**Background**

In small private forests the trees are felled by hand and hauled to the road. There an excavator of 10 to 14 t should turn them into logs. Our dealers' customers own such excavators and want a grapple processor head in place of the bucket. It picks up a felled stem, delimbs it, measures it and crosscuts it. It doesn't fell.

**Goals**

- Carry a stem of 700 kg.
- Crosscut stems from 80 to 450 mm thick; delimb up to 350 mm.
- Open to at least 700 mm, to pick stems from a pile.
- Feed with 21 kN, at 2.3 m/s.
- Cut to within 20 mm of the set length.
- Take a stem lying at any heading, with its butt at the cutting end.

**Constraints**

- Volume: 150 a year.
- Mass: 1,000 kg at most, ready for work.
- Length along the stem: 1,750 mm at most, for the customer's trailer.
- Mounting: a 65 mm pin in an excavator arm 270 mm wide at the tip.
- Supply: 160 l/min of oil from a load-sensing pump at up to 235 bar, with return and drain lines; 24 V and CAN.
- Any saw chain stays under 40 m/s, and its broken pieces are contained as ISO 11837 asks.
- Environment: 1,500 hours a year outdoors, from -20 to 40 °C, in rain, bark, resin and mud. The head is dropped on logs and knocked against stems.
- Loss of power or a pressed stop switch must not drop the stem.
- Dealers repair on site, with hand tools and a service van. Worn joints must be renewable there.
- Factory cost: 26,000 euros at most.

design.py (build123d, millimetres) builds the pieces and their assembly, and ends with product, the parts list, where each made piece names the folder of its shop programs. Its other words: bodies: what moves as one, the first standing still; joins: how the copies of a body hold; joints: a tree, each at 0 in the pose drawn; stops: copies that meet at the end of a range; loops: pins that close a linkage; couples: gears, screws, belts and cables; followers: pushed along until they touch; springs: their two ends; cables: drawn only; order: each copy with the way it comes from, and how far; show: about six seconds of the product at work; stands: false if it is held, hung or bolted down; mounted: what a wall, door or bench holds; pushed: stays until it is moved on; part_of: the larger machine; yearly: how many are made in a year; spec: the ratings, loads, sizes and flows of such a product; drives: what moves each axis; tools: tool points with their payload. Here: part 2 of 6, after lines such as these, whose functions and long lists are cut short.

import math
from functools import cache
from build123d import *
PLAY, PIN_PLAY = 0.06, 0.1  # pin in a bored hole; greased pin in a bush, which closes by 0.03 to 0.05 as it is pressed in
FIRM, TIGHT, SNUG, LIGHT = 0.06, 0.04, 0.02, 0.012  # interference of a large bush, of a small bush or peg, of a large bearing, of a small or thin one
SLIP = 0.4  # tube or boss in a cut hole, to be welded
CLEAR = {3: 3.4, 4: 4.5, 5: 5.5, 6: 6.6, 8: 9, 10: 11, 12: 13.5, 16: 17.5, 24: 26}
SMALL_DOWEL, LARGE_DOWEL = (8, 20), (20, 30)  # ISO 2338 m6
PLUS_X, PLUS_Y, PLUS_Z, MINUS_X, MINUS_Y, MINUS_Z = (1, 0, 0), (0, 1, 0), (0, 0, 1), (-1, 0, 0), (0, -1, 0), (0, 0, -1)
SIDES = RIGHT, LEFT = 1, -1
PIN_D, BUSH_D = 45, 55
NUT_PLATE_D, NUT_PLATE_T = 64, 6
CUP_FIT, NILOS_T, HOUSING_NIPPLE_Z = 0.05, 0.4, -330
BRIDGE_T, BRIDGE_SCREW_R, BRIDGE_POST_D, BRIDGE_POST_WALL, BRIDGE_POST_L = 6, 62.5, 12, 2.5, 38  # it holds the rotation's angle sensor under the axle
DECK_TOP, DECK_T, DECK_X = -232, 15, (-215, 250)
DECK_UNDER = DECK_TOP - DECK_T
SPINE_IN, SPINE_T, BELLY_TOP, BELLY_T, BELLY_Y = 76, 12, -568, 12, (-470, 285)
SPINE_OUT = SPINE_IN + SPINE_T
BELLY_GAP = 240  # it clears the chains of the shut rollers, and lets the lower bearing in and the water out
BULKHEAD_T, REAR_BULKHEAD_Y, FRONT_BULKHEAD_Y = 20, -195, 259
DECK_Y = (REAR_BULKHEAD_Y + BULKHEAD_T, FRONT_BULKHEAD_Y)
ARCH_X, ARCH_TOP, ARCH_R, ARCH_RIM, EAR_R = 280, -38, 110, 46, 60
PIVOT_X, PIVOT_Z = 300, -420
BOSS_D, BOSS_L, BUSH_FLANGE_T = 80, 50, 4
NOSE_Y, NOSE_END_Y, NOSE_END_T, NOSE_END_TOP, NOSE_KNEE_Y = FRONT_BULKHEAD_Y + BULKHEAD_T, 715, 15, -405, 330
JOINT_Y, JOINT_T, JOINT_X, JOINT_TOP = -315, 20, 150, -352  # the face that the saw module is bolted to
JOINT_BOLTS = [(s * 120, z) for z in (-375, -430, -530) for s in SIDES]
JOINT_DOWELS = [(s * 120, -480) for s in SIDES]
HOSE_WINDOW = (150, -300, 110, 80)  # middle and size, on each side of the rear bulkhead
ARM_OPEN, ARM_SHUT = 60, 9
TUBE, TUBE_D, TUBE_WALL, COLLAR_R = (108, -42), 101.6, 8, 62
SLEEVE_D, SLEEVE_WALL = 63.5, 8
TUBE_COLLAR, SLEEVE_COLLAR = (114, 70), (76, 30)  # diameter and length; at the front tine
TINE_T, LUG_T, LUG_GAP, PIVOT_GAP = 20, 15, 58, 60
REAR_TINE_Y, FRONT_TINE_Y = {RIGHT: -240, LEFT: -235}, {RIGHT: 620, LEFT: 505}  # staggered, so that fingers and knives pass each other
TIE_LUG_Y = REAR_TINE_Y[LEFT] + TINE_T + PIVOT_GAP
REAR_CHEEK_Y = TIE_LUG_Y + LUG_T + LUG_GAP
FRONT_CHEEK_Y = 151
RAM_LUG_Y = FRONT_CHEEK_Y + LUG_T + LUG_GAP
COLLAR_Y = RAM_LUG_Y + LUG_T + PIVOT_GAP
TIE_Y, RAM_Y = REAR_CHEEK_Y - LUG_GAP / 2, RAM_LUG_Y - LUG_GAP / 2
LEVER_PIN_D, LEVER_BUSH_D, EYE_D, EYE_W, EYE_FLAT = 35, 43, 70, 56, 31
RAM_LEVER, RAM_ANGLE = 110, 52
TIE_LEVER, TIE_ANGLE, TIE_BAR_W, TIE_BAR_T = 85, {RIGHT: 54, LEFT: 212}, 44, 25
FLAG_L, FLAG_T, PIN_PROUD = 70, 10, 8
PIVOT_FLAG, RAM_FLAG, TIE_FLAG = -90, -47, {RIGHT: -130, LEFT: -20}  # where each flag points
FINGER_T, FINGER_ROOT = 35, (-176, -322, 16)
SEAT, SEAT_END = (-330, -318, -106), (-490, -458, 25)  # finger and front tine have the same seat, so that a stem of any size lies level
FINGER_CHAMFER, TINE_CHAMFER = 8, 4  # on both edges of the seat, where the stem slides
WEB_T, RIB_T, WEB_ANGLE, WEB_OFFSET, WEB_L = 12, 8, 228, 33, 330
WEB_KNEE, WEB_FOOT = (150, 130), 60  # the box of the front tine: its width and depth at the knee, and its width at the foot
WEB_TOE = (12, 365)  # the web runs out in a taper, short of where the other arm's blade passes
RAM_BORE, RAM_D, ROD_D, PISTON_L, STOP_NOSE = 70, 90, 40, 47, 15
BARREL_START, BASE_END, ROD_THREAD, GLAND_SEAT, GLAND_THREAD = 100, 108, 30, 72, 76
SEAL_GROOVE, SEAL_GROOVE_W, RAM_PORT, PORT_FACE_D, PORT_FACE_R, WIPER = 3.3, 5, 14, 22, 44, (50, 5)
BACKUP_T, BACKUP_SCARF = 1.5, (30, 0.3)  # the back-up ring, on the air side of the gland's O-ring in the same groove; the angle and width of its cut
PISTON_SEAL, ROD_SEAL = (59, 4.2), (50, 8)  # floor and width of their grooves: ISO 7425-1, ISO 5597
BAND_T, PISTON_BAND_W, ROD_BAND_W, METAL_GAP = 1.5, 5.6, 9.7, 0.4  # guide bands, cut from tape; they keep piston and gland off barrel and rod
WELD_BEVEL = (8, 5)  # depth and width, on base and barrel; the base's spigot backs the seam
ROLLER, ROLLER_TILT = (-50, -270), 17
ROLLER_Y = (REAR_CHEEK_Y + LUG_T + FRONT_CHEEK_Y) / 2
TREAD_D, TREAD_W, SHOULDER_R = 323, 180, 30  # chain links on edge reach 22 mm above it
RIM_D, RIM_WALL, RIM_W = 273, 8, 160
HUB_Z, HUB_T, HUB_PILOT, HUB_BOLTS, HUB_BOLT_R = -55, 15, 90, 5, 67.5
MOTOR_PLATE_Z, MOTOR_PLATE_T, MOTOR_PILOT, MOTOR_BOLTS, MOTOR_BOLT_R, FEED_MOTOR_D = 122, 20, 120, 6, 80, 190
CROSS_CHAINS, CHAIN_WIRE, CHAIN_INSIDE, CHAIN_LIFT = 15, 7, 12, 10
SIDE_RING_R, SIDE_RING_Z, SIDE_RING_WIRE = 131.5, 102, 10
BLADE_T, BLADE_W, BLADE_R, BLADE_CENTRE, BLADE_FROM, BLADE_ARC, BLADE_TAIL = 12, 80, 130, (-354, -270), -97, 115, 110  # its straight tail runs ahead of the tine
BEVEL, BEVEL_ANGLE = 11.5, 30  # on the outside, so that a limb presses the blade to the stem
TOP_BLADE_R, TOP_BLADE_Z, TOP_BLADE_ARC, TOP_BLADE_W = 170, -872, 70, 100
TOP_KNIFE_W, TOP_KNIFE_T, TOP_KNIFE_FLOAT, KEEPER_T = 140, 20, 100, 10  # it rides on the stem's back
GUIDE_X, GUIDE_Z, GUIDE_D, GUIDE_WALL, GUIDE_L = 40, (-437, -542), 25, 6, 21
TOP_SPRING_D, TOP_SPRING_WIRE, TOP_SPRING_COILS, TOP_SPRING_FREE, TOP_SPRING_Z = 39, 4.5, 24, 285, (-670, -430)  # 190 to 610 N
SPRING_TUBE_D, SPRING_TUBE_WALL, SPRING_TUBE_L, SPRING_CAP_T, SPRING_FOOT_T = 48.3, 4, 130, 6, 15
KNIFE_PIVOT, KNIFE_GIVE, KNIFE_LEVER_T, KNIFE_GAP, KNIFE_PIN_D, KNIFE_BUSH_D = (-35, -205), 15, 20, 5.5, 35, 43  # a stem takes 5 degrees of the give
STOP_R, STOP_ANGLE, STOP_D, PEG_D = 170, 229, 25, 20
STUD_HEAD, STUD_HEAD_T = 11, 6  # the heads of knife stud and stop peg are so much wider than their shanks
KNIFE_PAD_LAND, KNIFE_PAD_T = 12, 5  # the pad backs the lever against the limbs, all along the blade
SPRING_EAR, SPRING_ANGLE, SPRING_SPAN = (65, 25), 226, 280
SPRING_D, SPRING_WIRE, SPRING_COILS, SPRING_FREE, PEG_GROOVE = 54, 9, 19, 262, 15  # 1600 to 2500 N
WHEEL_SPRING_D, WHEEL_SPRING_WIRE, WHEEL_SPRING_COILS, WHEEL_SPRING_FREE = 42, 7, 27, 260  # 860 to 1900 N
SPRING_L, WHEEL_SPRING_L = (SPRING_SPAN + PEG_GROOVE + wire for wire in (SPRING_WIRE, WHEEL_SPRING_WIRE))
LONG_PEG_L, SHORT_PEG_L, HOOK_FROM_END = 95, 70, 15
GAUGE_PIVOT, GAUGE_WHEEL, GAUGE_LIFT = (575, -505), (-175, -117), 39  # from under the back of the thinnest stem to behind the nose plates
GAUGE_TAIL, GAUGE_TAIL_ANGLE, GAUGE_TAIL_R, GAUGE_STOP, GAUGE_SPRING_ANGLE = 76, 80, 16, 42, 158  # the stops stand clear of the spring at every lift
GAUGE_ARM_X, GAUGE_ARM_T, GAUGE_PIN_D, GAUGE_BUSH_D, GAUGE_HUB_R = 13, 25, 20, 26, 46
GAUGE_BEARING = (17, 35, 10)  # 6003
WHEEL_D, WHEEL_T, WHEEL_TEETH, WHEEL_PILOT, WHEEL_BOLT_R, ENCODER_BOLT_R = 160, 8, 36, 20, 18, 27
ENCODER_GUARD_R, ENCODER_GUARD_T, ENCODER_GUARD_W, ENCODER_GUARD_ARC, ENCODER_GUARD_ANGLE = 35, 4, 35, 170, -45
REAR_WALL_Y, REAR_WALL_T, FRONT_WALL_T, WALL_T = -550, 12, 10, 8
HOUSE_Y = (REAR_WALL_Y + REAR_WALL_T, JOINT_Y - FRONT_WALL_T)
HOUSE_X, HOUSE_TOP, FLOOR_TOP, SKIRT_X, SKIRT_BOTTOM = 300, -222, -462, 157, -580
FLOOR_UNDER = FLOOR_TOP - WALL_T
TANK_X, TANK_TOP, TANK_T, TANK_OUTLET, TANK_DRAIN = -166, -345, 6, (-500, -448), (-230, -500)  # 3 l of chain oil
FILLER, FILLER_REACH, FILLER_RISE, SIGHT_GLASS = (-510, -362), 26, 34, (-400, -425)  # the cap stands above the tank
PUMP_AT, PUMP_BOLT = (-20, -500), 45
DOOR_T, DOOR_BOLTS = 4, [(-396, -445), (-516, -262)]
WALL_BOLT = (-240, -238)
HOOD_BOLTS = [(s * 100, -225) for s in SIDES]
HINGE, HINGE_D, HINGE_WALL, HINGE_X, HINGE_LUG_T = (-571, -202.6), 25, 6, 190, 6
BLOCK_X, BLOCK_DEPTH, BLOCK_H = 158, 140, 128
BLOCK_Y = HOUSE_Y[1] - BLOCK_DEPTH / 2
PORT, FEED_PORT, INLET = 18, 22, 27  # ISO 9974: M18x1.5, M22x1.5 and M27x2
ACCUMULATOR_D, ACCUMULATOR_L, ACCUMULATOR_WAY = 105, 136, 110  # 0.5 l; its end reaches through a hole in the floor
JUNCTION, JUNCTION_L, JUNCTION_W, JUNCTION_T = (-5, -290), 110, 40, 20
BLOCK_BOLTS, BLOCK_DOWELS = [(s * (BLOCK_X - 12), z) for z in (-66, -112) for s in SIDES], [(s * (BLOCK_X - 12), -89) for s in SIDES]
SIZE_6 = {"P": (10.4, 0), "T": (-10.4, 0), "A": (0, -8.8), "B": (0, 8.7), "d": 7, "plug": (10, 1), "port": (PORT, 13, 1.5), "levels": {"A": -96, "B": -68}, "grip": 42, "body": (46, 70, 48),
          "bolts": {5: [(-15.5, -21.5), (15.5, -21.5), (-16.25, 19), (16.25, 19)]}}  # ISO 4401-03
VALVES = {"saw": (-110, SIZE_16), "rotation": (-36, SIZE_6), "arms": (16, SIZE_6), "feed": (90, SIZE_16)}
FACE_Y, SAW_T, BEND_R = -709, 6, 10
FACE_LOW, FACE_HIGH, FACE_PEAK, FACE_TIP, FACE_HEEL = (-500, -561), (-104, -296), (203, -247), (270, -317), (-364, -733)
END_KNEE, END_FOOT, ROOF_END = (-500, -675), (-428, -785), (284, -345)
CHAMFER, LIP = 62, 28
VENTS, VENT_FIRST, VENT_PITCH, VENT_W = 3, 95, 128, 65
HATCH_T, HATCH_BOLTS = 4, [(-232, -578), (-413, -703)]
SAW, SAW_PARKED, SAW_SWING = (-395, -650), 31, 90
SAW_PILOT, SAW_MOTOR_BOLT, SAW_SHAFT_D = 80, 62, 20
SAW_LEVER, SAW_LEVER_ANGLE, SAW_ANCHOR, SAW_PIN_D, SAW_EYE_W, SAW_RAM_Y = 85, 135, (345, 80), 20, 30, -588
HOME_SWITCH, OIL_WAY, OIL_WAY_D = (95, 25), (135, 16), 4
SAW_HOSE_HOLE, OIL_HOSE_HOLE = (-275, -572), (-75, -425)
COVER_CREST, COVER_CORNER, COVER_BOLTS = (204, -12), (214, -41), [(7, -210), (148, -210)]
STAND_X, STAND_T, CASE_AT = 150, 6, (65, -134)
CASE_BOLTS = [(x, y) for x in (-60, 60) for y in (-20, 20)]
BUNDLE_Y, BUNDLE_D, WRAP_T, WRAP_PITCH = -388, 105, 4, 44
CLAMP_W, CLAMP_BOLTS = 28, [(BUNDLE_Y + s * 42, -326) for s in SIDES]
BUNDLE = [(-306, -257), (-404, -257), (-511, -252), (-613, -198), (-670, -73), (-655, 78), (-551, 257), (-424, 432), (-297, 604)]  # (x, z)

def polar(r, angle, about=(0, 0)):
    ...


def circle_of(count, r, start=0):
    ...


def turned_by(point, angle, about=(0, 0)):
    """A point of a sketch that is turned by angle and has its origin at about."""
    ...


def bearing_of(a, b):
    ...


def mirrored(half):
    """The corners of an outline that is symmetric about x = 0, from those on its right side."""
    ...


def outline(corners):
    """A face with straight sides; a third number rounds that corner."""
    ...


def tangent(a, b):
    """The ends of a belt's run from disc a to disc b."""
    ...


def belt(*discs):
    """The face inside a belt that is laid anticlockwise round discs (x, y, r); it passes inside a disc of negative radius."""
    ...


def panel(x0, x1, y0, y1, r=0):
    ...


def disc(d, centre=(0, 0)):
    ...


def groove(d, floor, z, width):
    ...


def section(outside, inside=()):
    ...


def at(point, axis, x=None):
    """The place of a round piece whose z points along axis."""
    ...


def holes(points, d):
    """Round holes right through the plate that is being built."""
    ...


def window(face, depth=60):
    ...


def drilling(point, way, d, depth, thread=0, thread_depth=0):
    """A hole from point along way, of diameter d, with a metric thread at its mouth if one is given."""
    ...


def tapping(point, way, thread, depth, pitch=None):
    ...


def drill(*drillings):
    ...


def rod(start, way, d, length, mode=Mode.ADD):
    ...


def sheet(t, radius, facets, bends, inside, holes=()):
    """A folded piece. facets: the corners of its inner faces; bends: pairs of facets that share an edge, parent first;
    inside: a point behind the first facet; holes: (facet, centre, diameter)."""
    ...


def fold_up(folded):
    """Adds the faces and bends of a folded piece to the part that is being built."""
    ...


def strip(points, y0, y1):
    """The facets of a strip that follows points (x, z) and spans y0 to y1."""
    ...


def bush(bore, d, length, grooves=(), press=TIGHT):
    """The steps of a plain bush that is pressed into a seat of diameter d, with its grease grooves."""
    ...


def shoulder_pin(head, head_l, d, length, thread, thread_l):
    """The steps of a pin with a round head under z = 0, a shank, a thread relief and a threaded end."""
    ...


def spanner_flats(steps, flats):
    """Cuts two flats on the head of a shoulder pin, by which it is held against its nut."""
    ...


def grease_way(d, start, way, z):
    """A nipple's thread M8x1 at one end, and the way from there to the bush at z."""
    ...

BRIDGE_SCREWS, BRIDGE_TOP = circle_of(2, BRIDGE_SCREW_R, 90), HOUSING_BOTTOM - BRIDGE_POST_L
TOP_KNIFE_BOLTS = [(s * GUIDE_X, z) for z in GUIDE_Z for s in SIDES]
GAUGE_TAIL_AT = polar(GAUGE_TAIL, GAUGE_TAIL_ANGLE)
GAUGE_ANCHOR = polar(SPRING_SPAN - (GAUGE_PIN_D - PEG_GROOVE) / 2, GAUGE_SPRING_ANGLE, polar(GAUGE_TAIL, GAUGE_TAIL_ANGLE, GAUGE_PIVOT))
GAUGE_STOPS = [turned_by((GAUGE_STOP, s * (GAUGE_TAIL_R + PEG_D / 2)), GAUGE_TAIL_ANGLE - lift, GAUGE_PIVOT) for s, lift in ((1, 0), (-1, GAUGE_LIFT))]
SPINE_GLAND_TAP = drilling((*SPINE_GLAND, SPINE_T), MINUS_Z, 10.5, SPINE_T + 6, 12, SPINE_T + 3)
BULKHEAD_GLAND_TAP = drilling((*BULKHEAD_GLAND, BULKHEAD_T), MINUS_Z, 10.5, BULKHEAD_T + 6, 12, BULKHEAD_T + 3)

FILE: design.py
def bulkhead_foot():
    """The discs of a bulkhead's outline from its left ear round the belly to its right ear."""
    right = [(SPINE_OUT, BELLY_TOP, 0), (190, -560, -70), (PIVOT_X, PIVOT_Z, EAR_R)]
    return [(-x, z, r) for x, z, r in reversed(right)] + right


def make_rear_bulkhead():
    shoulder = [(ARCH_X + 40, -322, -40), (ARCH_X - ARCH_R, ARCH_TOP - ARCH_R, ARCH_R)]
    x, z, w, h = HOSE_WINDOW
    inner = ARCH_X - ARCH_RIM
    with BuildPart() as bulkhead:
        extrude(belt(*bulkhead_foot(), *mirrored(shoulder)), amount=BULKHEAD_T)
        window(outline(mirrored([(inner, DECK_TOP + 15, 20), (inner, ARCH_TOP - ARCH_RIM, ARCH_R - ARCH_RIM)])))
        for side in SIDES:
            window(panel(side * (x + 10) - w / 2, side * (x + 10) + w / 2, z - h / 2, z + h / 2, 25))
        window(panel(-50, 50, -520, -290, 40))
        holes([(s * PIVOT_X, PIVOT_Z) for s in SIDES], BOSS_D + SLIP)
        drill(BULKHEAD_GLAND_TAP)
    return bulkhead.part


def make_front_bulkhead():
    with BuildPart() as bulkhead:
        extrude(belt(*bulkhead_foot(), *mirrored([(DECK_X[1] - 20, DECK_TOP - 20, 20)])), amount=BULKHEAD_T)
        for side in SIDES:
            holes([(side * 170, -360)], 100)
        window(panel(-55, 55, -520, -290, 40))
        holes([(s * PIVOT_X, PIVOT_Z) for s in SIDES], BOSS_D + SLIP)
    return bulkhead.part


def make_spine_plate():
    """The tie link and the arm cylinder pass through it."""
    y0, y1 = DECK_Y
    with BuildPart() as plate:
        extrude(outline([(y0, BELLY_TOP), (y1, BELLY_TOP), (y1, DECK_UNDER), (RAM_Y + 51, DECK_UNDER), (RAM_Y + 51, -440, 25), (RAM_Y - 55, -440, 25),
                         (RAM_Y - 55, DECK_UNDER), (y0, DECK_UNDER)]), amount=SPINE_T)
        window(panel(TIE_Y - 35, TIE_Y + 35, -510, -335, 20))
        window(panel(-45, 105, -525, -400, 40))  # spanner way to the ring nut
        holes([(0, HOUSING_NIPPLE_Z)], 36)  # for the grease gun
        drill(SPINE_GLAND_TAP)
    return plate.part


def make_tail_plate():
    with BuildPart() as plate:
        extrude(panel(JOINT_Y + JOINT_T, REAR_BULKHEAD_Y, BELLY_TOP, JOINT_TOP), amount=SPINE_T)
    return plate.part


def make_joint_plate():
    with BuildPart() as plate:
        extrude(outline(mirrored([(JOINT_X, BELLY_TOP, 20), (JOINT_X, JOINT_TOP, 20)])), amount=JOINT_T)
        window(panel(-50, 50, -530, -385, 30))
        holes(JOINT_BOLTS, 16)
        holes(JOINT_DOWELS, LARGE_DOWEL[0])
    return plate.part


def make_nose_plate():
    with BuildPart() as plate:
        extrude(outline([(NOSE_Y, BELLY_TOP), (NOSE_END_Y, BELLY_TOP), (NOSE_END_Y, NOSE_END_TOP), (NOSE_KNEE_Y, DECK_UNDER), (NOSE_Y, DECK_UNDER)]), amount=SPINE_T)
        holes(GAUGE_STOPS, PEG_D + SLIP / 2)
        holes([GAUGE_PIVOT, GAUGE_ANCHOR], GAUGE_PIN_D)
    return plate.part


NOSE_COVER_T = 5


def nose_cover():
    ridge = [(NOSE_Y, DECK_UNDER), (NOSE_KNEE_Y, DECK_UNDER), (NOSE_END_Y - 4, NOSE_END_TOP + 2)]
    facets = [[(x, *p) for x, p in ((-SPINE_IN, a), (SPINE_IN, a), (SPINE_IN, b), (-SPINE_IN, b))] for a, b in zip(ridge, ridge[1:])]
    return sheet(NOSE_COVER_T, BEND_R, [[(x, y, z - 12) for x, y, z in f] for f in reversed(facets)], [(0, 1)], (0, NOSE_KNEE_Y, BELLY_TOP))


def make_nose_cover():
    with BuildPart() as cover:
        fold_up(nose_cover())
    return cover.part


def make_nose_end():
    with BuildPart() as plate:
        extrude(panel(-SPINE_OUT, SPINE_OUT, BELLY_TOP, NOSE_END_TOP), amount=NOSE_END_T)
        holes(TOP_KNIFE_BOLTS, 12)
    return plate.part


def make_belly_plate():
    with BuildPart() as plate:
        extrude(outline(mirrored([(SPINE_OUT, BELLY_Y[0], 30), (SPINE_OUT, ROLLER_Y - BELLY_GAP / 2)])), amount=BELLY_T)
    return plate.part


def make_front_belly_plate():
    with BuildPart() as plate:
        extrude(panel(-SPINE_OUT, SPINE_OUT, ROLLER_Y + BELLY_GAP / 2, BELLY_Y[1]), amount=BELLY_T)
    return plate.part


PIVOT_BOSS = [(BOSS_D, 0, 1.5), (BOSS_D, BOSS_L, 1.5)], [(BUSH_D, 0, 1), (BUSH_D, BOSS_L, 1)]
PIVOT_BUSH = [(74, -BUSH_FLANGE_T, 0.5), (74, 0), (BUSH_D + FIRM, 0), (BUSH_D + FIRM, BOSS_L / 2 - 3, 0.8)], [(PIN_D, -BUSH_FLANGE_T, 1), (PIN_D, BOSS_L / 2 - 3, 0.5)]


def make_pivot_boss():
    with BuildPart() as boss:
        revolve(section(*PIVOT_BOSS), Axis.Z)
    return boss.part


def make_pivot_bush():
    with BuildPart() as sleeve:
        revolve(section(*PIVOT_BUSH), Axis.Z)
    return sleeve.part


def make_cross_bar():
    with BuildPart() as bar:
        extrude(disc(PEG_D), amount=2 * SPINE_OUT)
    return bar.part


TAB_T = 10


def make_hood_tab():
    with BuildPart() as tab:
        extrude(outline([(-20, REAR_BULKHEAD_Y - HOOD_BOLTS[0][1]), (-20, -18, 12), (20, -18, 12), (20, REAR_BULKHEAD_Y - HOOD_BOLTS[0][1])]), amount=TAB_T)
        holes([(0, 0)], 8)
    return tab.part


def make_cover_tab():
    foot = DECK_TOP - COVER_BOLTS[0][1]
    with BuildPart() as tab:
        extrude(outline([(-16, foot), (16, foot), (16, 16, 10), (-16, 16, 10)]), amount=TAB_T)
        holes([(0, 0)], 8)
    return tab.part


def make_box_stand():
    foot = DECK_TOP - CASE_AT[1]
    with BuildPart() as stand:
        extrude(outline([(-80, foot), (80, foot), (80, 40, 15), (-80, 40, 15)]), amount=STAND_T)
        holes(CASE_BOLTS, CLEAR[6])
    return stand.part


SENSOR_Y, SENSOR_L, SENSOR_ARM_T, SENSOR_SCREWS = TIE_LUG_Y + LUG_T + 9, 18, 6, [(0, -15), (0, 15)]


def make_sensor_arm():
    """Drawn in the left arm's coordinates."""
    x, z = -PIVOT_X - DECK_X[0], DECK_UNDER - PIVOT_Z
    with BuildPart() as arm:
        extrude(belt((0, 0, 24), (x, z, 0), (x - 50, z, 0)), amount=SENSOR_ARM_T)
        holes(SENSOR_SCREWS, CLEAR[4])
        holes([(0, 0)], 10)
    return arm.part


def make_sensor_bridge():
    front, rear = ((*screw, 10) for screw in BRIDGE_SCREWS)
    with BuildPart() as bridge:
        extrude(belt(front, (0, 0, 24), rear, (0, 0, 24)), amount=BRIDGE_T)
        holes(BRIDGE_SCREWS, CLEAR[6])
        holes(SENSOR_SCREWS, CLEAR[4])
    return bridge.part


def make_bridge_post():
    return tube(BRIDGE_POST_D, BRIDGE_POST_WALL, BRIDGE_POST_L)


# ---------------------------------------------------------------- arms

RAM_PIN = polar(RAM_LEVER, RAM_ANGLE)
TIE_PIN = {s: polar(TIE_LEVER, TIE_ANGLE[s]) for s in SIDES}
PIVOT_KEEPER, RAM_KEEPER = polar(FLAG_L, PIVOT_FLAG), polar(FLAG_L, RAM_FLAG, RAM_PIN)
TIE_KEEPER = {s: polar(FLAG_L, TIE_FLAG[s], TIE_PIN[s]) for s in SIDES}
STOP_PEG = polar(STOP_R, STOP_ANGLE, KNIFE_PIVOT)
SPRING_PEG = polar(SPRING_SPAN, SPRING_ANGLE, SPRING_EAR)
PIVOT_DISC, COLLAR_DISC = (0, 0, 42), (*TUBE, COLLAR_R)
CHEEK_FOOT = [(*turned_by((x, MOTOR_PLATE_Z - 2 + r), ROLLER_TILT, ROLLER), r) for x, r in ((-84, 12), (165, -30))]
CHEEK_HOLE = turned_by((85, 190), ROLLER_TILT, ROLLER)  # where the cheek is deep, so that its loaded upper edge stays whole
TINE_HEAD, TINE_HEEL, TINE_BACK = (0, 0, 44), (-265, -400, 105), (-55, -250, 50)


def seat_line(root):
    """The edge on which the stem lies, from the disc at its root; it runs out at both ends."""
    (a, b), (c, d) = tangent(root, SEAT), tangent(SEAT, SEAT_END)
    return [Edge.make_line(a + (a - b).normalized() * 30, b), Edge.make_tangent_arc(b, b - a, c), Edge.make_line(c, d + (d - c).normalized() * 45)]


def chamfer_seat(root, t, size):
    path = Wire(seat_line(root))
    start = Plane(origin=path @ 0, z_dir=path % 0, x_dir=Vector(PLUS_Z).cross(path % 0))
    for z, into in ((0, 1), (t, -1)):
        sweep(start * outline([(-1, z - into), (size + 1, z - into), (-1, z + into * (size + 1))]), path, mode=Mode.SUBTRACT)


def make_rear_tine():
    with BuildPart() as tine:
        extrude(belt((4, 6, 44), (-165, -316, 20), (-207, -439, 18), (-178, -405, 42), (-4, -225, 40), COLLAR_DISC), amount=TINE_T)
        holes([(0, 0)], PIN_D)
        holes([TUBE], TUBE_D - 2 * TUBE_WALL)
        holes([PIVOT_KEEPER], 12)
    return tine.part


def front_tine_blank():
    with BuildPart() as tine:
        extrude(belt((*SPRING_EAR, 28), TINE_HEAD, SEAT, SEAT_END, (-522, -468, 12), (-385, -435, 90), TINE_HEEL, TINE_BACK, COLLAR_DISC), amount=TINE_T)
        holes([(0, 0)], PIN_D)
        holes([TUBE], TUBE_D - 2 * TUBE_WALL)
        holes([PIVOT_KEEPER], 12)
        holes([KNIFE_PIVOT], KNIFE_PIN_D)
        holes([STOP_PEG], STOP_D)
        holes([SPRING_EAR], PEG_D)
    return tine.part


def make_front_tine():
    with BuildPart() as tine:
        add(front_tine_blank())
        chamfer_seat(TINE_HEAD, TINE_T, TINE_CHAMFER)
    return tine.part


def finger_blank():
    with BuildPart() as finger:
        extrude(belt(FINGER_ROOT, SEAT, SEAT_END, (-574, -471, 10), (-530, -485, 30), (-410, -452, 80), (-272, -432, 80), (-200, -400, 28)), amount=FINGER_T)
    return finger.part


def make_finger():
    """It laps the foot of the rear tine, and has a fillet of 10 mm throat all round the lap."""
    with BuildPart() as finger:
        add(finger_blank())
        chamfer_seat(FINGER_ROOT, FINGER_T, FINGER_CHAMFER)
    return finger.part


def make_tube_plug():
    with BuildPart() as plug:
        extrude(disc(TUBE_D - 2 * TUBE_WALL - SLIP), amount=TAB_T)
    return plug.part


def lever_lug(discs, pins=(), pivot=False, keeper=None, light=False):
    with BuildPart() as lug:
        extrude(belt(*discs), amount=LUG_T)
        holes([TUBE], TUBE_D + SLIP)
        if pins:
            holes(pins, LEVER_PIN_D)
        if pivot:
            holes([(0, 0)], PIN_D)
        if keeper:
            holes([keeper], 12)
        if light:
            holes([CHEEK_HOLE], 50)
    return lug.part


def make_right_tie_lug():
    return lever_lug([PIVOT_DISC, COLLAR_DISC, (*TIE_PIN[RIGHT], 38)], [TIE_PIN[RIGHT]], pivot=True)


def make_left_tie_lug():
    return lever_lug([PIVOT_DISC, (*TIE_PIN[LEFT], 38), COLLAR_DISC], [TIE_PIN[LEFT]], pivot=True)


def make_right_rear_cheek():
    return lever_lug([*CHEEK_FOOT, COLLAR_DISC, (*TIE_PIN[RIGHT], 38)], [TIE_PIN[RIGHT]], keeper=TIE_KEEPER[RIGHT], light=True)


def make_left_rear_cheek():
    return lever_lug([*CHEEK_FOOT, COLLAR_DISC, (*TIE_PIN[LEFT], 38)], [TIE_PIN[LEFT]], keeper=TIE_KEEPER[LEFT])


def make_front_cheek():
    hollow = -129, 131, -150  # for the cylinder's base, when the arms are shut
    return lever_lug([*CHEEK_FOOT, COLLAR_DISC, (*RAM_KEEPER, 25), (*RAM_PIN, 40), hollow], [RAM_PIN], keeper=RAM_KEEPER, light=True)


def make_cylinder_lug():
    return lever_lug([(0, 0, 36), COLLAR_DISC, (*RAM_KEEPER, 25), (*RAM_PIN, 40)], [RAM_PIN], pivot=True)


def make_collar_lug():
    return lever_lug([PIVOT_DISC, COLLAR_DISC], pivot=True)


TUBE_L = {s: FRONT_TINE_Y[s] - REAR_TINE_Y[s] - TINE_T for s in SIDES}
SLEEVE_L = {s: FRONT_TINE_Y[s] - COLLAR_Y - LUG_T for s in SIDES}


def tube(d, wall, length):
    with BuildPart() as pipe:
        with BuildSketch():
            Circle(d / 2)
            Circle(d / 2 - wall, mode=Mode.SUBTRACT)
        extrude(amount=length)
    return pipe.part


def make_right_torque_tube():
    return tube(TUBE_D, TUBE_WALL, TUBE_L[RIGHT])


def make_left_torque_tube():
    return tube(TUBE_D, TUBE_WALL, TUBE_L[LEFT])


def make_right_pin_sleeve():
    return tube(SLEEVE_D, SLEEVE_WALL, SLEEVE_L[RIGHT])


def make_left_pin_sleeve():
    return tube(SLEEVE_D, SLEEVE_WALL, SLEEVE_L[LEFT])


def collar(d, length, over):
    return [(d, 0), (d, length, 1.5)], [(over + SLIP, 0), (over + SLIP, length, 0.5)]


def make_tube_collar():
    with BuildPart() as ring:
        revolve(section(*collar(*TUBE_COLLAR, TUBE_D)), Axis.Z)
    return ring.part


def make_sleeve_collar():
    with BuildPart() as ring:
        revolve(section(*collar(*SLEEVE_COLLAR, SLEEVE_D)), Axis.Z)
    return ring.part


WEB_START, WEB_STEP = (math.sqrt((d / 2) ** 2 - WEB_OFFSET ** 2) for d in (TUBE_D, TUBE_COLLAR[0]))


def tine_web(length):
    """x runs back from the front tine, y down the tine from the torque tube's axis."""
    with BuildPart() as web:
        extrude(outline([(0, WEB_STEP), (TUBE_COLLAR[1] + 8, WEB_STEP), (TUBE_COLLAR[1] + 16, WEB_START), (length, WEB_START), (length, 85), (WEB_KNEE[0] + 20, 85, 45), (WEB_FOOT, WEB_L), WEB_TOE, (0, WEB_TOE[1])]), amount=WEB_T)
    return web.part


def make_right_tine_web():
    return tine_web(SLEEVE_L[RIGHT])


def make_left_tine_web():
    return tine_web(SLEEVE_L[LEFT])


RIB_FROM, RIB_TO = (WEB_KNEE[0] - 6, WEB_KNEE[1] - 10), (WEB_FOOT - 6, WEB_L - 8)


def make_tine_rib():
    """The inner side of the tine's box."""
    length = math.dist(RIB_FROM, RIB_TO)
    with BuildPart() as rib:
        extrude(outline([(0, 0), (length, 0), (length, 70, 20), (0, 115, 40)]), amount=RIB_T)
    return rib.part


MOTOR_BOLT_AT = circle_of(MOTOR_BOLTS, MOTOR_BOLT_R)


def make_motor_plate():
    half = (FRONT_CHEEK_Y - REAR_CHEEK_Y - LUG_T) / 2
    with BuildPart() as plate:
        extrude(outline([(-96, -half), (165, -half), (165, -25), (120, -25, 15), (120, 25, 15), (165, 25), (165, half), (-96, half)]), amount=MOTOR_PLATE_T)
        holes([(0, 0)], MOTOR_PILOT + SLIP)
        holes(MOTOR_BOLT_AT, CLEAR[12])
    return plate.part


def flagged_pin(d, length):
    """The steps of a pin whose flag bears at z = 0."""
    return [(d - PIN_PLAY, -FLAG_T - PIN_PROUD, 2), (d - PIN_PLAY, length, 2)]


REAR_PIN_L, LEVER_PIN_L = TIE_LUG_Y + LUG_T + 2 - REAR_TINE_Y[RIGHT], 2 * LUG_T + LUG_GAP + 2
FRONT_PIN_L = {s: FRONT_TINE_Y[s] + TINE_T - RAM_LUG_Y + 3 for s in SIDES}
REAR_PIN, LEVER_PIN = flagged_pin(PIN_D, REAR_PIN_L), flagged_pin(LEVER_PIN_D, LEVER_PIN_L)
FRONT_PIN = {s: flagged_pin(PIN_D, FRONT_PIN_L[s]) for s in SIDES}
REAR_PIN_WAYS = grease_way(PIN_D, -FLAG_T - PIN_PROUD, 1, TIE_LUG_Y - PIVOT_GAP / 2 - sum(REAR_TINE_Y.values()) / 2)
LEVER_PIN_WAYS = grease_way(LEVER_PIN_D, -FLAG_T - PIN_PROUD, 1, LUG_T + LUG_GAP / 2)
FRONT_PIN_WAYS = {s: grease_way(PIN_D, FRONT_PIN_L[s], -1, FRONT_PIN_L[s] - 3 - LUG_T - PIVOT_GAP / 2) for s in SIDES}


def pin_with_ways(steps, ways, flats=0):
    with BuildPart() as pin:
        revolve(section(steps), Axis.Z)
        if flats:
            spanner_flats(steps, flats)
        drill(*ways)
    return pin.part


def make_rear_pivot_pin():
    return pin_with_ways(REAR_PIN, REAR_PIN_WAYS)


def make_right_front_pin():
    return pin_with_ways(FRONT_PIN[RIGHT], FRONT_PIN_WAYS[RIGHT])


def make_left_front_pin():
    return pin_with_ways(FRONT_PIN[LEFT], FRONT_PIN_WAYS[LEFT])


def make_lever_pin():
    return pin_with_ways(LEVER_PIN, LEVER_PIN_WAYS)


def flag(d):
    with BuildPart() as keeper:
        extrude(belt((0, 0, d / 2 + 12), (FLAG_L, 0, 20)), amount=FLAG_T)
        holes([(0, 0)], d + SLIP / 4)
        holes([(FLAG_L, 0)], CLEAR[12])
    return keeper.part


def make_pivot_flag():
    return flag(PIN_D)


def make_lever_flag():
    return flag(LEVER_PIN_D)


# ---------------------------------------------------------------- tie link and arm cylinder

TIE_ENDS = {s: (s * (PIVOT_X + TIE_PIN[s][0]), PIVOT_Z + TIE_PIN[s][1]) for s in SIDES}
TIE_L = math.dist(*TIE_ENDS.values())
EYE = [(EYE_D, -EYE_W / 2, 1.5), (EYE_D, EYE_W / 2, 1.5)], [(LEVER_BUSH_D, -EYE_W / 2, 1), (LEVER_BUSH_D, EYE_W / 2, 1)]
EYE_BUSH = bush(LEVER_PIN_D, LEVER_BUSH_D, EYE_W, [EYE_W / 2])


def ram_length(opening):
    """From eye to eye when the right arm is opened so far; the tie link takes the left arm along."""
    x, z = polar(TIE_LEVER, TIE_ANGLE[RIGHT] + opening, (2 * PIVOT_X, 0))
    span = math.hypot(x, z)
    left = bearing_of((0, 0), (-x, z)) % 360 + math.degrees(math.acos((span ** 2 + TIE_LEVER ** 2 - TIE_L ** 2) / (2 * span * TIE_LEVER))) - TIE_ANGLE[LEFT]
    return math.dist(polar(RAM_LEVER, RAM_ANGLE + opening, (PIVOT_X, 0)), polar(RAM_LEVER, 180 - RAM_ANGLE - left, (-PIVOT_X, 0)))


RAM_L = ram_length(0)
RAM_IN, RAM_OUT = (round(abs(ram_length(end) - RAM_L) + 0.1, 1) for end in (ARM_OPEN, -ARM_SHUT))
PISTON_Z = BASE_END + RAM_IN  # all of the cylinder is measured from the base eye
GLAND_Z = PISTON_Z + PISTON_L + RAM_OUT
BARREL_END, GLAND_THREAD_L, GLAND_FLANGE = GLAND_Z + 63, 22, 11
PISTON_SEAL_Z, GLAND_SEAL_Z, ROD_SEAL_Z = STOP_NOSE + 16, STOP_NOSE + 10, 57
PISTON_BAND_Z, ROD_BAND_Z = (PISTON_SEAL_Z - 10, PISTON_SEAL_Z + 10), (10, 44)
RAM_PORTS = [z + math.ceil(STOP_NOSE / 2) for z in (BASE_END, GLAND_Z)]


RAM_BASE = [(30, EYE_FLAT), (46, EYE_FLAT + 8), (46, EYE_FLAT + 48), (RAM_D, BARREL_START - 6), (RAM_D, BARREL_START - WELD_BEVEL[1]), (RAM_D - 2 * WELD_BEVEL[0], BARREL_START),
            (RAM_BORE - 0.1, BARREL_START), (RAM_BORE - 0.1, BASE_END, 1)]
RAM_BARREL = ([(RAM_D - 2 * WELD_BEVEL[0], BARREL_START), (RAM_D, BARREL_START + WELD_BEVEL[1]), (RAM_D, BARREL_END, 1)],
              [(RAM_BORE, BARREL_START), (RAM_BORE, GLAND_Z - 3), (GLAND_SEAT, GLAND_Z + 1), (GLAND_SEAT, BARREL_END - GLAND_THREAD_L - 9), (GLAND_THREAD, BARREL_END - GLAND_THREAD_L - 4), (GLAND_THREAD, BARREL_END)])
BARREL_PORTS = [drilling((0, -PORT_FACE_R, z), PLUS_Y, RAM_PORT - 1.5, 18, RAM_PORT, 14) for z in RAM_PORTS]
GLAND_L = BARREL_END - GLAND_Z
WIPER_Z = GLAND_L + GLAND_FLANGE - WIPER[1]
GLAND_BORE, PISTON_D = ROD_D + METAL_GAP, RAM_BORE - METAL_GAP
RAM_GLAND = ([(55, 0, 1), (55, STOP_NOSE), (GLAND_SEAT - 0.1, STOP_NOSE, 1), *groove(GLAND_SEAT - 0.1, GLAND_SEAT - 2 * SEAL_GROOVE, GLAND_SEAL_Z + BACKUP_T / 2, SEAL_GROOVE_W + BACKUP_T), (GLAND_SEAT - 0.1, GLAND_L - GLAND_THREAD_L),
              (GLAND_THREAD, GLAND_L - GLAND_THREAD_L, 1), (GLAND_THREAD, GLAND_L - 4), (GLAND_THREAD - 3, GLAND_L - 4), (GLAND_THREAD - 3, GLAND_L), (RAM_D, GLAND_L), (RAM_D, GLAND_L + GLAND_FLANGE, 2)],
             [(GLAND_BORE, 0, 1), *[step for z in ROD_BAND_Z for step in groove(GLAND_BORE, ROD_D + 2 * BAND_T, z, ROD_BAND_W)], *groove(GLAND_BORE, ROD_SEAL[0], ROD_SEAL_Z, ROD_SEAL[1]),
              (GLAND_BORE, WIPER_Z), (WIPER[0] - TIGHT, WIPER_Z), (WIPER[0] - TIGHT, GLAND_L + GLAND_FLANGE, 0.5)])
GLAND_HOLES = [drilling((x, 0, GLAND_L + GLAND_FLANGE), MINUS_Z, 8, 6) for x in (-35, 35)]  # for a pin spanner
PISTON_GROOVES = [(RAM_BORE - 2 * BAND_T, PISTON_BAND_Z[0], PISTON_BAND_W), (PISTON_SEAL[0], PISTON_SEAL_Z, PISTON_SEAL[1]), (RAM_BORE - 2 * BAND_T, PISTON_BAND_Z[1], PISTON_BAND_W)]
PISTON_HOLES = [drilling((x, 0, 0), PLUS_Z, 6, 8) for x in (-21, 21)]  # for a pin spanner

RAM_PISTON = ([(55, 0, 1), (55, STOP_NOSE), (PISTON_D, STOP_NOSE, 1), *[step for sizes in PISTON_GROOVES for step in groove(PISTON_D, *sizes)], (PISTON_D, PISTON_L, 1)],
              [(ROD_THREAD, 0), (ROD_THREAD, PISTON_L)])
ROD_L = RAM_L - EYE_FLAT - PISTON_Z
RAM_ROD = [(ROD_THREAD, 4, 1), (ROD_THREAD, PISTON_L - 5), (ROD_THREAD - 3, PISTON_L - 5), (ROD_THREAD - 3, PISTON_L), (ROD_D - PLAY, PISTON_L, 1), (ROD_D - PLAY, ROD_L, 5)]


def make_tie_bar():
    with BuildPart() as bar:
        extrude(panel(EYE_D / 4, TIE_L - EYE_D / 4, -TIE_BAR_W / 2, TIE_BAR_W / 2), amount=TIE_BAR_T)
        holes([(0, 0), (TIE_L, 0)], EYE_D + SLIP / 2)
    return bar.part


def make_tie_eye():
    with BuildPart() as eye:
        revolve(section(*EYE), Axis.Z)
    return eye.part


def make_cylinder_eye():
    with BuildPart() as eye:
        revolve(section(*EYE), Axis.Z)
        window(panel(EYE_FLAT, EYE_D, -EYE_D, EYE_D))
    return eye.part


def make_eye_bush():
    with BuildPart() as sleeve:
        revolve(section(*EYE_BUSH), Axis.Z)
    return sleeve.part


def make_cylinder_base():
    with BuildPart() as base:
        revolve(section(RAM_BASE), Axis.Z)
    return base.part


def make_cylinder_barrel():
    with BuildPart() as barrel:
        revolve(section(*RAM_BARREL), Axis.Z)
        for port in BARREL_PORTS:
            rod(port["at"], MINUS_Y, PORT_FACE_D, 5, Mode.SUBTRACT)
        drill(*BARREL_PORTS)
    return barrel.part


def make_cylinder_gland():
    with BuildPart() as gland:
        revolve(section(*RAM_GLAND), Axis.Z)
        drill(*GLAND_HOLES)
    return gland.part


def make_cylinder_piston():
    with BuildPart() as piston:
        revolve(section(*RAM_PISTON), Axis.Z)
        drill(*PISTON_HOLES)
    return piston.part


def make_cylinder_rod():
    with BuildPart() as ram:
        revolve(section(RAM_ROD), Axis.Z)
    return ram.part


# ---------------------------------------------------------------- feed rollers

HUB_BOLT_AT = circle_of(HUB_BOLTS, HUB_BOLT_R)


def make_roller_rim():
    return tube(RIM_D, RIM_WALL, RIM_W)


def make_roller_hub_disc():
    with BuildPart() as hub:
        extrude(disc(RIM_D - 2 * RIM_WALL - SLIP), amount=HUB_T)
        holes([(0, 0)], HUB_PILOT)
        holes(HUB_BOLT_AT, CLEAR[16])
        holes(circle_of(HUB_BOLTS, 100, 36), 24)
    return hub.part


def make_roller_tread():
    """Its round shoulders run out on the rim."""
    root = TREAD_D / 2 - SHOULDER_R - 1
    with BuildPart() as tread:
        revolve(Plane.XZ * outline([(root, -TREAD_W / 2), (TREAD_D / 2, -TREAD_W / 2, SHOULDER_R), (TREAD_D / 2, TREAD_W / 2, SHOULDER_R), (root, TREAD_W / 2)]), Axis.Z)
        holes([(0, 0)], RIM_D)
    return tread.part


def make_side_ring():
    # its butt weld is not drawn
    with BuildPart() as ring:
        Torus(SIDE_RING_R, SIDE_RING_WIRE / 2)
    return ring.part


def chain_link(start, end, up, twist):
    """An oval link that bears on its neighbours at start and end."""
    reach = (end - start).length / 2 - 1 - CHAIN_INSIDE / 2
    path = belt((-reach, 0, (CHAIN_INSIDE + CHAIN_WIRE) / 2), (reach, 0, (CHAIN_INSIDE + CHAIN_WIRE) / 2)).outer_wire()
    link = Solid.sweep(Plane(origin=path @ 0, z_dir=path % 0) * disc(CHAIN_WIRE), path)
    way = (end - start).normalized()
    return Plane(origin=(start + end) / 2, x_dir=way, z_dir=up - way * up.dot(way)).location * Rot(twist, 0, 0) * link


def make_cross_chain():
    """A ring on the crown of the tread, and four strands that run from it over the shoulders to the side rings."""
    crown = TREAD_D / 2 + CHAIN_LIFT
    joints = [(crown, 1.7, 10.5), (crown, 5.2, 36), (crown, 7.6, 63), (crown - 11, 7.9, 88.5)]  # radius, angle, height
    last = Vector(SIDE_RING_R - joints[-1][0], SIDE_RING_Z - joints[-1][2]).normalized() * (SIDE_RING_WIRE / 2 + 1.1)
    joints.append((SIDE_RING_R + last.X, joints[-1][1], SIDE_RING_Z + last.Y))
    with BuildPart() as chain:
        with Locations(at((crown, 0, 0), PLUS_X)):
            Torus(14, CHAIN_WIRE / 2)
        for hand, way in ((h, w) for h in SIDES for w in SIDES):
            points = [Vector(*polar(r, hand * a), way * z) for r, a, z in joints]
            add([chain_link(a, b, Vector(a.X, a.Y, 0).normalized(), hand * way * twist) for a, b, twist in zip(points, points[1:], (70, -20, 35, 90))])
    return chain.part


# ---------------------------------------------------------------- knives

KNIFE_STUD_L = KNIFE_GAP + KNIFE_LEVER_T + 0.5
KNIFE_STUD_TAP = tapping((0, 0, KNIFE_STUD_L), MINUS_Z, 12, 23)
KNIFE_BUSH = bush(KNIFE_PIN_D, KNIFE_BUSH_D, KNIFE_LEVER_T)
KNIFE_WASHER_T = 6


def headed_stud(d):
    """The steps of a stud that is pressed through the front tine from behind, up to its head; z = 0 is the tine's front face."""
    return [(d + STUD_HEAD, -TINE_T - STUD_HEAD_T, 1), (d + STUD_HEAD, -TINE_T), (d + TIGHT, -TINE_T), (d + TIGHT, -1), (d - PIN_PLAY, 0), (d - PIN_PLAY, KNIFE_STUD_L, 1)]


def spring_peg(length):
    return [(PEG_D + TIGHT, 0, 1), *groove(PEG_D + TIGHT, PEG_GROOVE, length - HOOK_FROM_END, SPRING_WIRE + 1), (PEG_D + TIGHT, length, 1)]


KNIFE_STUD, STOP_PEG_STEPS = headed_stud(KNIFE_PIN_D), headed_stud(STOP_D)
LONG_PEG, SHORT_PEG = spring_peg(LONG_PEG_L), spring_peg(SHORT_PEG_L)


def rolled(profile, arc, tail=0):
    """A strip of the section profile (r, z) that is rolled about z, with its middle on the y axis; its anticlockwise end runs on straight for the length tail."""
    face = Plane.XZ * profile
    with BuildPart() as piece:
        revolve(Rot(0, 0, 90 - arc / 2) * face, Axis.Z, arc)
        if tail:
            extrude(Rot(0, 0, 90 + arc / 2) * face, amount=tail, dir=(*polar(1, 180 + arc / 2), 0))
    return piece.part


def blade(radius, arc, width, tail=0):
    outer, back = radius + BLADE_T, BEVEL / math.tan(math.radians(BEVEL_ANGLE))
    return rolled(outline([(radius, 0), (outer, 0), (outer, width - back), (outer - BEVEL, width), (radius, width)]), arc, tail)


def make_knife_blade():
    return blade(BLADE_R, BLADE_ARC, BLADE_W, BLADE_TAIL)


def make_left_knife_blade():
    return mirror(make_knife_blade(), Plane.YZ)


def make_top_blade():
    return blade(TOP_BLADE_R, TOP_BLADE_ARC, TOP_BLADE_W)


def make_knife_lever():
    """The ends of its slot are the stops."""
    seat, play = BLADE_R + BLADE_T, 0.3
    slack = math.degrees(play / STOP_R)
    ends = STOP_ANGLE - slack, STOP_ANGLE - KNIFE_GIVE + slack
    on_tail = lambda length, r: polar(length, BLADE_FROM - 90, polar(r, BLADE_FROM, BLADE_CENTRE))
    with BuildPart() as lever:
        with BuildSketch():
            add(belt((*KNIFE_PIVOT, 40), (*SPRING_PEG, 30), (*polar(seat - 70, BLADE_FROM + BLADE_ARC - 50, BLADE_CENTRE), 0), (*on_tail(BLADE_TAIL - 35, seat), 20),
                     (*polar(seat - 40, BLADE_FROM + 25, BLADE_CENTRE), 95), (*STOP_PEG, 45)))
            add(belt((*BLADE_CENTRE, seat + SLIP / 4), (*on_tail(BLADE_TAIL, 0), seat + SLIP / 4)), mode=Mode.SUBTRACT)
            SlotArc(Edge.make_three_point_arc(*(polar(STOP_R, a, KNIFE_PIVOT) for a in (ends[0], sum(ends) / 2, ends[1]))), STOP_D - PIN_PLAY + 2 * play, mode=Mode.SUBTRACT)
        extrude(amount=KNIFE_LEVER_T)
        holes([KNIFE_PIVOT], KNIFE_BUSH_D)
        holes([SPRING_PEG], PEG_D)
    return lever.part


def make_knife_pad():
    inset = lambda corner: (*corner[:2], corner[2] - KNIFE_PAD_LAND)
    with BuildPart() as pad:
        extrude(belt((*KNIFE_PIVOT, 36), (-112, -210, 22), inset(SEAT), inset(SEAT_END), (*TINE_HEEL[:2], 75), inset(TINE_BACK)), amount=KNIFE_PAD_T)
        holes([KNIFE_PIVOT], KNIFE_PIN_D + 1)
        holes([STOP_PEG], STOP_D + 1)
    return pad.part


TOP_KNIFE_Y = NOSE_END_Y + NOSE_END_T + (GUIDE_L - TOP_KNIFE_T) / 2
TOP_SPRING_Y, TOP_SPRING_L = NOSE_END_Y - SPRING_TUBE_D / 2, TOP_SPRING_Z[1] - TOP_SPRING_Z[0]


def make_top_knife_plate():
    """The ends of its slots are the stops."""
    half, play = TOP_KNIFE_W / 2, 0.3
    with BuildPart() as plate:
        extrude(outline(mirrored([(half, TOP_BLADE_Z + TOP_BLADE_R - 20), (half, NOSE_END_TOP, 20)])), amount=TOP_KNIFE_T)
        holes([(0, TOP_BLADE_Z)], 2 * (TOP_BLADE_R + BLADE_T) + SLIP / 2)
        for side in SIDES:
            window(belt(*((side * GUIDE_X, z, GUIDE_D / 2 + play) for z in (GUIDE_Z[0] - play, GUIDE_Z[1] - TOP_KNIFE_FLOAT + play))))
    return plate.part


def make_top_knife_keeper():
    with BuildPart() as keeper:
        extrude(panel(-TOP_KNIFE_W / 2, TOP_KNIFE_W / 2, GUIDE_Z[1] - 22, GUIDE_Z[0] + 22, 20), amount=KEEPER_T)
        holes(TOP_KNIFE_BOLTS, CLEAR[12])
    return keeper.part


def make_guide_sleeve():
    return tube(GUIDE_D, GUIDE_WALL, GUIDE_L)


def make_spring_foot():
    """Its finger stands in the spring."""
    back = TOP_KNIFE_Y - TOP_SPRING_Y
    with BuildPart() as foot:
        extrude(outline([(back, -16), (back, 0), (12, 0), (12, 25, 6), (-12, 25, 6), (-12, 0), (-22, 0), (-22, -6), (-2, -16)]), amount=SPRING_FOOT_T)
    return foot.part


def make_spring_tube():
    return tube(SPRING_TUBE_D, SPRING_TUBE_WALL, SPRING_TUBE_L)


def make_spring_cap():
    with BuildPart() as cap:
        extrude(disc(SPRING_TUBE_D - SPRING_TUBE_WALL), amount=SPRING_CAP_T)
    return cap.part


def make_top_knife_spring():
    return tube(TOP_SPRING_D, TOP_SPRING_WIRE, TOP_SPRING_L)


def make_knife_stud():
    return pin_with_ways(KNIFE_STUD, [KNIFE_STUD_TAP])


def make_knife_bush():
    with BuildPart() as sleeve:
        revolve(section(*KNIFE_BUSH), Axis.Z)
    return sleeve.part


def make_knife_washer():
    with BuildPart() as washer:
        extrude(disc(50), amount=KNIFE_WASHER_T)
        holes([(0, 0)], CLEAR[12])
    return washer.part


def make_stop_peg():
    return pin_with_ways(STOP_PEG_STEPS, [KNIFE_STUD_TAP])


def make_long_spring_peg():
    return pin_with_ways(LONG_PEG, [])


def make_short_spring_peg():
    return pin_with_ways(SHORT_PEG, [])


def hooked_spring(d, wire, length):
    r = (d - wire) / 2
    with BuildPart() as spring:
        add(Pos(0, 0, 2 * r) * tube(d, wire, length - 4 * r))
        for end in (Plane.XY, Plane(origin=(0, 0, length), x_dir=PLUS_X, z_dir=MINUS_Z)):
            add(end * Solid.revolve(Pos(r, 0, r) * disc(wire - 0.1), 210, Axis((0, 0, r), PLUS_Y)))
            add(end * Pos(r, 0, r) * Solid.make_cylinder(wire / 2 - 0.05, r + wire / 2))
        extrude(disc(d + 1), amount=length, mode=Mode.INTERSECT)
    return spring.part


def make_tension_spring():
    return hooked_spring(SPRING_D, SPRING_WIRE, SPRING_L)


# ---------------------------------------------------------------- measuring wheel

ENCODER_BOLT_AT = [polar(ENCODER_BOLT_R, a, GAUGE_WHEEL) for a in (120, 300)]
ENCODER_TAPS = [tapping((x, y, GAUGE_ARM_T), MINUS_Z, 4, 10) for x, y in ENCODER_BOLT_AT]
WHEEL_BOLT_AT = circle_of(4, WHEEL_BOLT_R)
GAUGE_BUSH = bush(GAUGE_PIN_D, GAUGE_BUSH_D, GAUGE_ARM_T)
GAUGE_PIN_L = 2 * SPINE_OUT - 0.2
GAUGE_PIN, GAUGE_PIN_FLATS = shoulder_pin(32, 6, GAUGE_PIN_D, GAUGE_PIN_L, 16, 30), 27
GAUGE_SPACERS = {"long": SPINE_IN + GAUGE_ARM_X - 0.5, "short": SPINE_IN - GAUGE_ARM_X - GAUGE_ARM_T - 0.5}
SPINDLE_NUT_X = GAUGE_ARM_X + GAUGE_ARM_T
SPINDLE = [(WHEEL_PILOT - PLAY, -WHEEL_T / 2, 0.5), (WHEEL_PILOT - PLAY, WHEEL_T / 2), (48, WHEEL_T / 2), (48, GAUGE_ARM_X - 1), (22, GAUGE_ARM_X - 1), (22, GAUGE_ARM_X),
           (GAUGE_BEARING[0] + LIGHT, GAUGE_ARM_X), (GAUGE_BEARING[0] + LIGHT, SPINDLE_NUT_X - 3), (13.5, SPINDLE_NUT_X - 3), (13.5, SPINDLE_NUT_X), (16, SPINDLE_NUT_X),
           (16, SPINDLE_NUT_X + 14, 1), (8 - LIGHT, SPINDLE_NUT_X + 14), (8 - LIGHT, SPINDLE_NUT_X + 26, 0.5)]


def make_measuring_arm():
    roots = [(*turned_by((27.6, side * (GAUGE_TAIL_R + 9)), GAUGE_TAIL_ANGLE), -9) for side in SIDES]
    with BuildPart() as arm:
        extrude(belt((0, 0, 28), roots[1], (*GAUGE_TAIL_AT, GAUGE_TAIL_R), roots[0], (*GAUGE_WHEEL, GAUGE_HUB_R)), amount=GAUGE_ARM_T)
        holes([(0, 0)], GAUGE_BUSH_D)
        holes([GAUGE_TAIL_AT], PEG_D)
        holes([GAUGE_WHEEL], 30)
        for z in (0, GAUGE_ARM_T - GAUGE_BEARING[2]):
            rod((*GAUGE_WHEEL, z), PLUS_Z, GAUGE_BEARING[1] - LIGHT, GAUGE_BEARING[2], Mode.SUBTRACT)
        drill(*ENCODER_TAPS)
    return arm.part


def make_encoder_guard():
    return rolled(panel(ENCODER_GUARD_R, ENCODER_GUARD_R + ENCODER_GUARD_T, 0, ENCODER_GUARD_W), ENCODER_GUARD_ARC)


def make_wheel_spring():
    return hooked_spring(WHEEL_SPRING_D, WHEEL_SPRING_WIRE, WHEEL_SPRING_L)


def make_measuring_wheel():
    step = 360 / WHEEL_TEETH
    teeth = [polar(WHEEL_D / 2 - depth, (k + part) * step) for k in range(WHEEL_TEETH) for part, depth in ((-0.05, 0), (0.05, 0), (0.42, 8), (0.58, 8))]
    with BuildPart() as wheel:
        extrude(outline(teeth), amount=WHEEL_T)
        holes([(0, 0)], WHEEL_PILOT)
        holes(WHEEL_BOLT_AT, CLEAR[5])
        holes(circle_of(6, 48), 24)
    return wheel.part


def make_measuring_spindle():
    with BuildPart() as spindle:
        revolve(section(SPINDLE), Axis.Z)
        holes(WHEEL_BOLT_AT, 5)
    return spindle.part


def make_measuring_pin():
    return pin_with_ways(GAUGE_PIN, [], GAUGE_PIN_FLATS)


def make_pin_washer():
    with BuildPart() as washer:
        extrude(disc(36), amount=NUT_PLATE_T)
        holes([(0, 0)], 16.5)
    return washer.part


def make_measuring_bush():
    with BuildPart() as sleeve:
        revolve(section(*GAUGE_BUSH), Axis.Z)
    return sleeve.part


SPACER_D, SPACER_WALL = 30, 4.5


def make_long_spacer():
    return tube(SPACER_D, SPACER_WALL, GAUGE_SPACERS["long"])


def make_short_spacer():
    return tube(SPACER_D, SPACER_WALL, GAUGE_SPACERS["short"])


# ---------------------------------------------------------------- valve house and saw housing

SLOPE = bearing_of(FACE_LOW, FACE_HIGH)
ROOF_LOW = FACE_LOW[0], FACE_LOW[1] + CHAMFER / math.cos(math.radians(SLOPE))
ROOF_KNEE = ROOF_LOW[0] + (FACE_PEAK[1] - ROOF_LOW[1]) / math.tan(math.radians(SLOPE)), FACE_PEAK[1]
VENT_AT = [VENT_FIRST + k * VENT_PITCH for k in range(VENTS)]
SAW_MOTOR_EARS = [polar(SAW_MOTOR_BOLT, a) for a in (0, 180, 270)]
SAW_MOTOR_AT = [turned_by(ear, 0, SAW) for ear in SAW_MOTOR_EARS]
SAW_ANCHOR_AT, HOME_SWITCH_AT = turned_by(SAW_ANCHOR, SAW_PARKED, SAW), turned_by(HOME_SWITCH, SAW_PARKED, SAW)
HINGE_L = 2 * HINGE_X - 2
JUNCTION_SCREWS = [(s * (JUNCTION_L / 2 - 8), 0) for s in SIDES]


def make_rear_wall():
    land = SAW_T + 3
    roof = lambda x: (x, ROOF_LOW[1] + (x - ROOF_LOW[0]) * math.tan(math.radians(SLOPE)) + land / math.cos(math.radians(SLOPE)))
    with BuildPart() as wall:
        extrude(outline([(-HOUSE_X, HOUSE_TOP), roof(-HOUSE_X), roof(FACE_LOW[0] - land), (END_KNEE[0] - land, END_KNEE[1] - 3, 15), (END_FOOT[0] - 5, END_FOOT[1] - 8),
                         (-373, -780, 30), (-252, -722, 30), (-222, -679, 60), (-22, -544, 70), (55, -565, 200), (167, -582, 8), (189, -492, 45), (285, -478, 30), (324, -464, 8),
                         (HOUSE_X, -415, 60), (HOUSE_X, HOUSE_TOP)]), amount=REAR_WALL_T)
        holes([SAW], SAW_PILOT)
        holes(SAW_MOTOR_AT, 12)
        holes([SAW_ANCHOR_AT], SAW_PIN_D + SLIP)
        holes([HOME_SWITCH_AT], 18)
        holes([SAW_HOSE_HOLE], 60)
        holes([OIL_HOSE_HOLE], 32)
        holes([(JUNCTION[0] + x, JUNCTION[1]) for x, _ in JUNCTION_SCREWS], 6)
        holes([WALL_BOLT], 10)
    return wall.part


def make_chip_plate():
    with BuildPart() as plate:
        extrude(outline([(40, -457), (222, -457, 8), (226, -345, 8), (205, -345)]), amount=HATCH_T)
    return plate.part


def make_front_wall():
    notch = BLOCK_X - 26
    with BuildPart() as wall:
        extrude(outline(mirrored([(SKIRT_X, BELLY_TOP + 2), (SKIRT_X, FLOOR_UNDER), (HOUSE_X, FLOOR_UNDER), (HOUSE_X, HOUSE_TOP), (notch, HOUSE_TOP),
                                  (notch, HOUSE_TOP - BLOCK_H - 2, 8)])), amount=FRONT_WALL_T)
        holes(JOINT_BOLTS, CLEAR[16])
        holes([(x, HOUSE_TOP + z) for x, z in BLOCK_BOLTS], CLEAR[10])
        holes(JOINT_DOWELS, LARGE_DOWEL[0] + SLIP / 2)
        holes([(x, HOUSE_TOP + z) for x, z in BLOCK_DOWELS], SMALL_DOWEL[0] + SLIP / 2)
        holes([(-225, -290)], 64)  # hose way
    return wall.part


def make_right_wall():
    with BuildPart() as wall:
        extrude(panel(*HOUSE_Y, FLOOR_TOP, HOUSE_TOP), amount=WALL_T)
        window(panel(-495, -385, -420, -280, 25))
        holes(DOOR_BOLTS, 12.5)
    return wall.part


def make_left_wall():
    y0, y1 = HOUSE_Y
    half = BUNDLE_D / 2
    with BuildPart() as wall:
        extrude(outline([(y0, FLOOR_TOP), (y1, FLOOR_TOP), (y1, HOUSE_TOP), (BUNDLE_Y + half, HOUSE_TOP), (BUNDLE_Y + half, BUNDLE[0][1] - half, 45),
                         (BUNDLE_Y - half, BUNDLE[0][1] - half, 45), (BUNDLE_Y - half, HOUSE_TOP), (y0, HOUSE_TOP)]), amount=WALL_T)
        holes([FILLER, SIGHT_GLASS], INLET)
        holes(CLAMP_BOLTS, 8)
    return wall.part


PUMP_BOLT_AT = [(PUMP_AT[0] + s * PUMP_BOLT, PUMP_AT[1]) for s in SIDES]


def make_house_floor():
    with BuildPart() as floor:
        extrude(panel(-HOUSE_X, HOUSE_X, *HOUSE_Y), amount=WALL_T)
        holes(PUMP_BOLT_AT, 8)
        holes([(VALVES["arms"][0], BLOCK_Y + SIZE_6["A"][1])], ACCUMULATOR_WAY)  # lets water out, and the end of the accumulator through
        holes([TANK_DRAIN], RAM_PORT)
    return floor.part


def make_skirt():
    with BuildPart() as skirt:
        extrude(outline([(HOUSE_Y[0], FLOOR_UNDER), (HOUSE_Y[0], SKIRT_BOTTOM), (-282, SKIRT_BOTTOM, 40), (-282, FLOOR_UNDER)]), amount=WALL_T)
    return skirt.part


def tank_plate():
    corners = [(TANK_X, FLOOR_TOP), (TANK_X, TANK_TOP), (WALL_T - HOUSE_X, TANK_TOP)]
    return sheet(TANK_T, 14, strip(corners, *HOUSE_Y), [(0, 1)], (-HOUSE_X, 0, FLOOR_TOP), [(0, (TANK_X, *TANK_OUTLET), RAM_PORT)])


def make_tank_plate():
    with BuildPart() as tank:
        fold_up(tank_plate())
    return tank.part
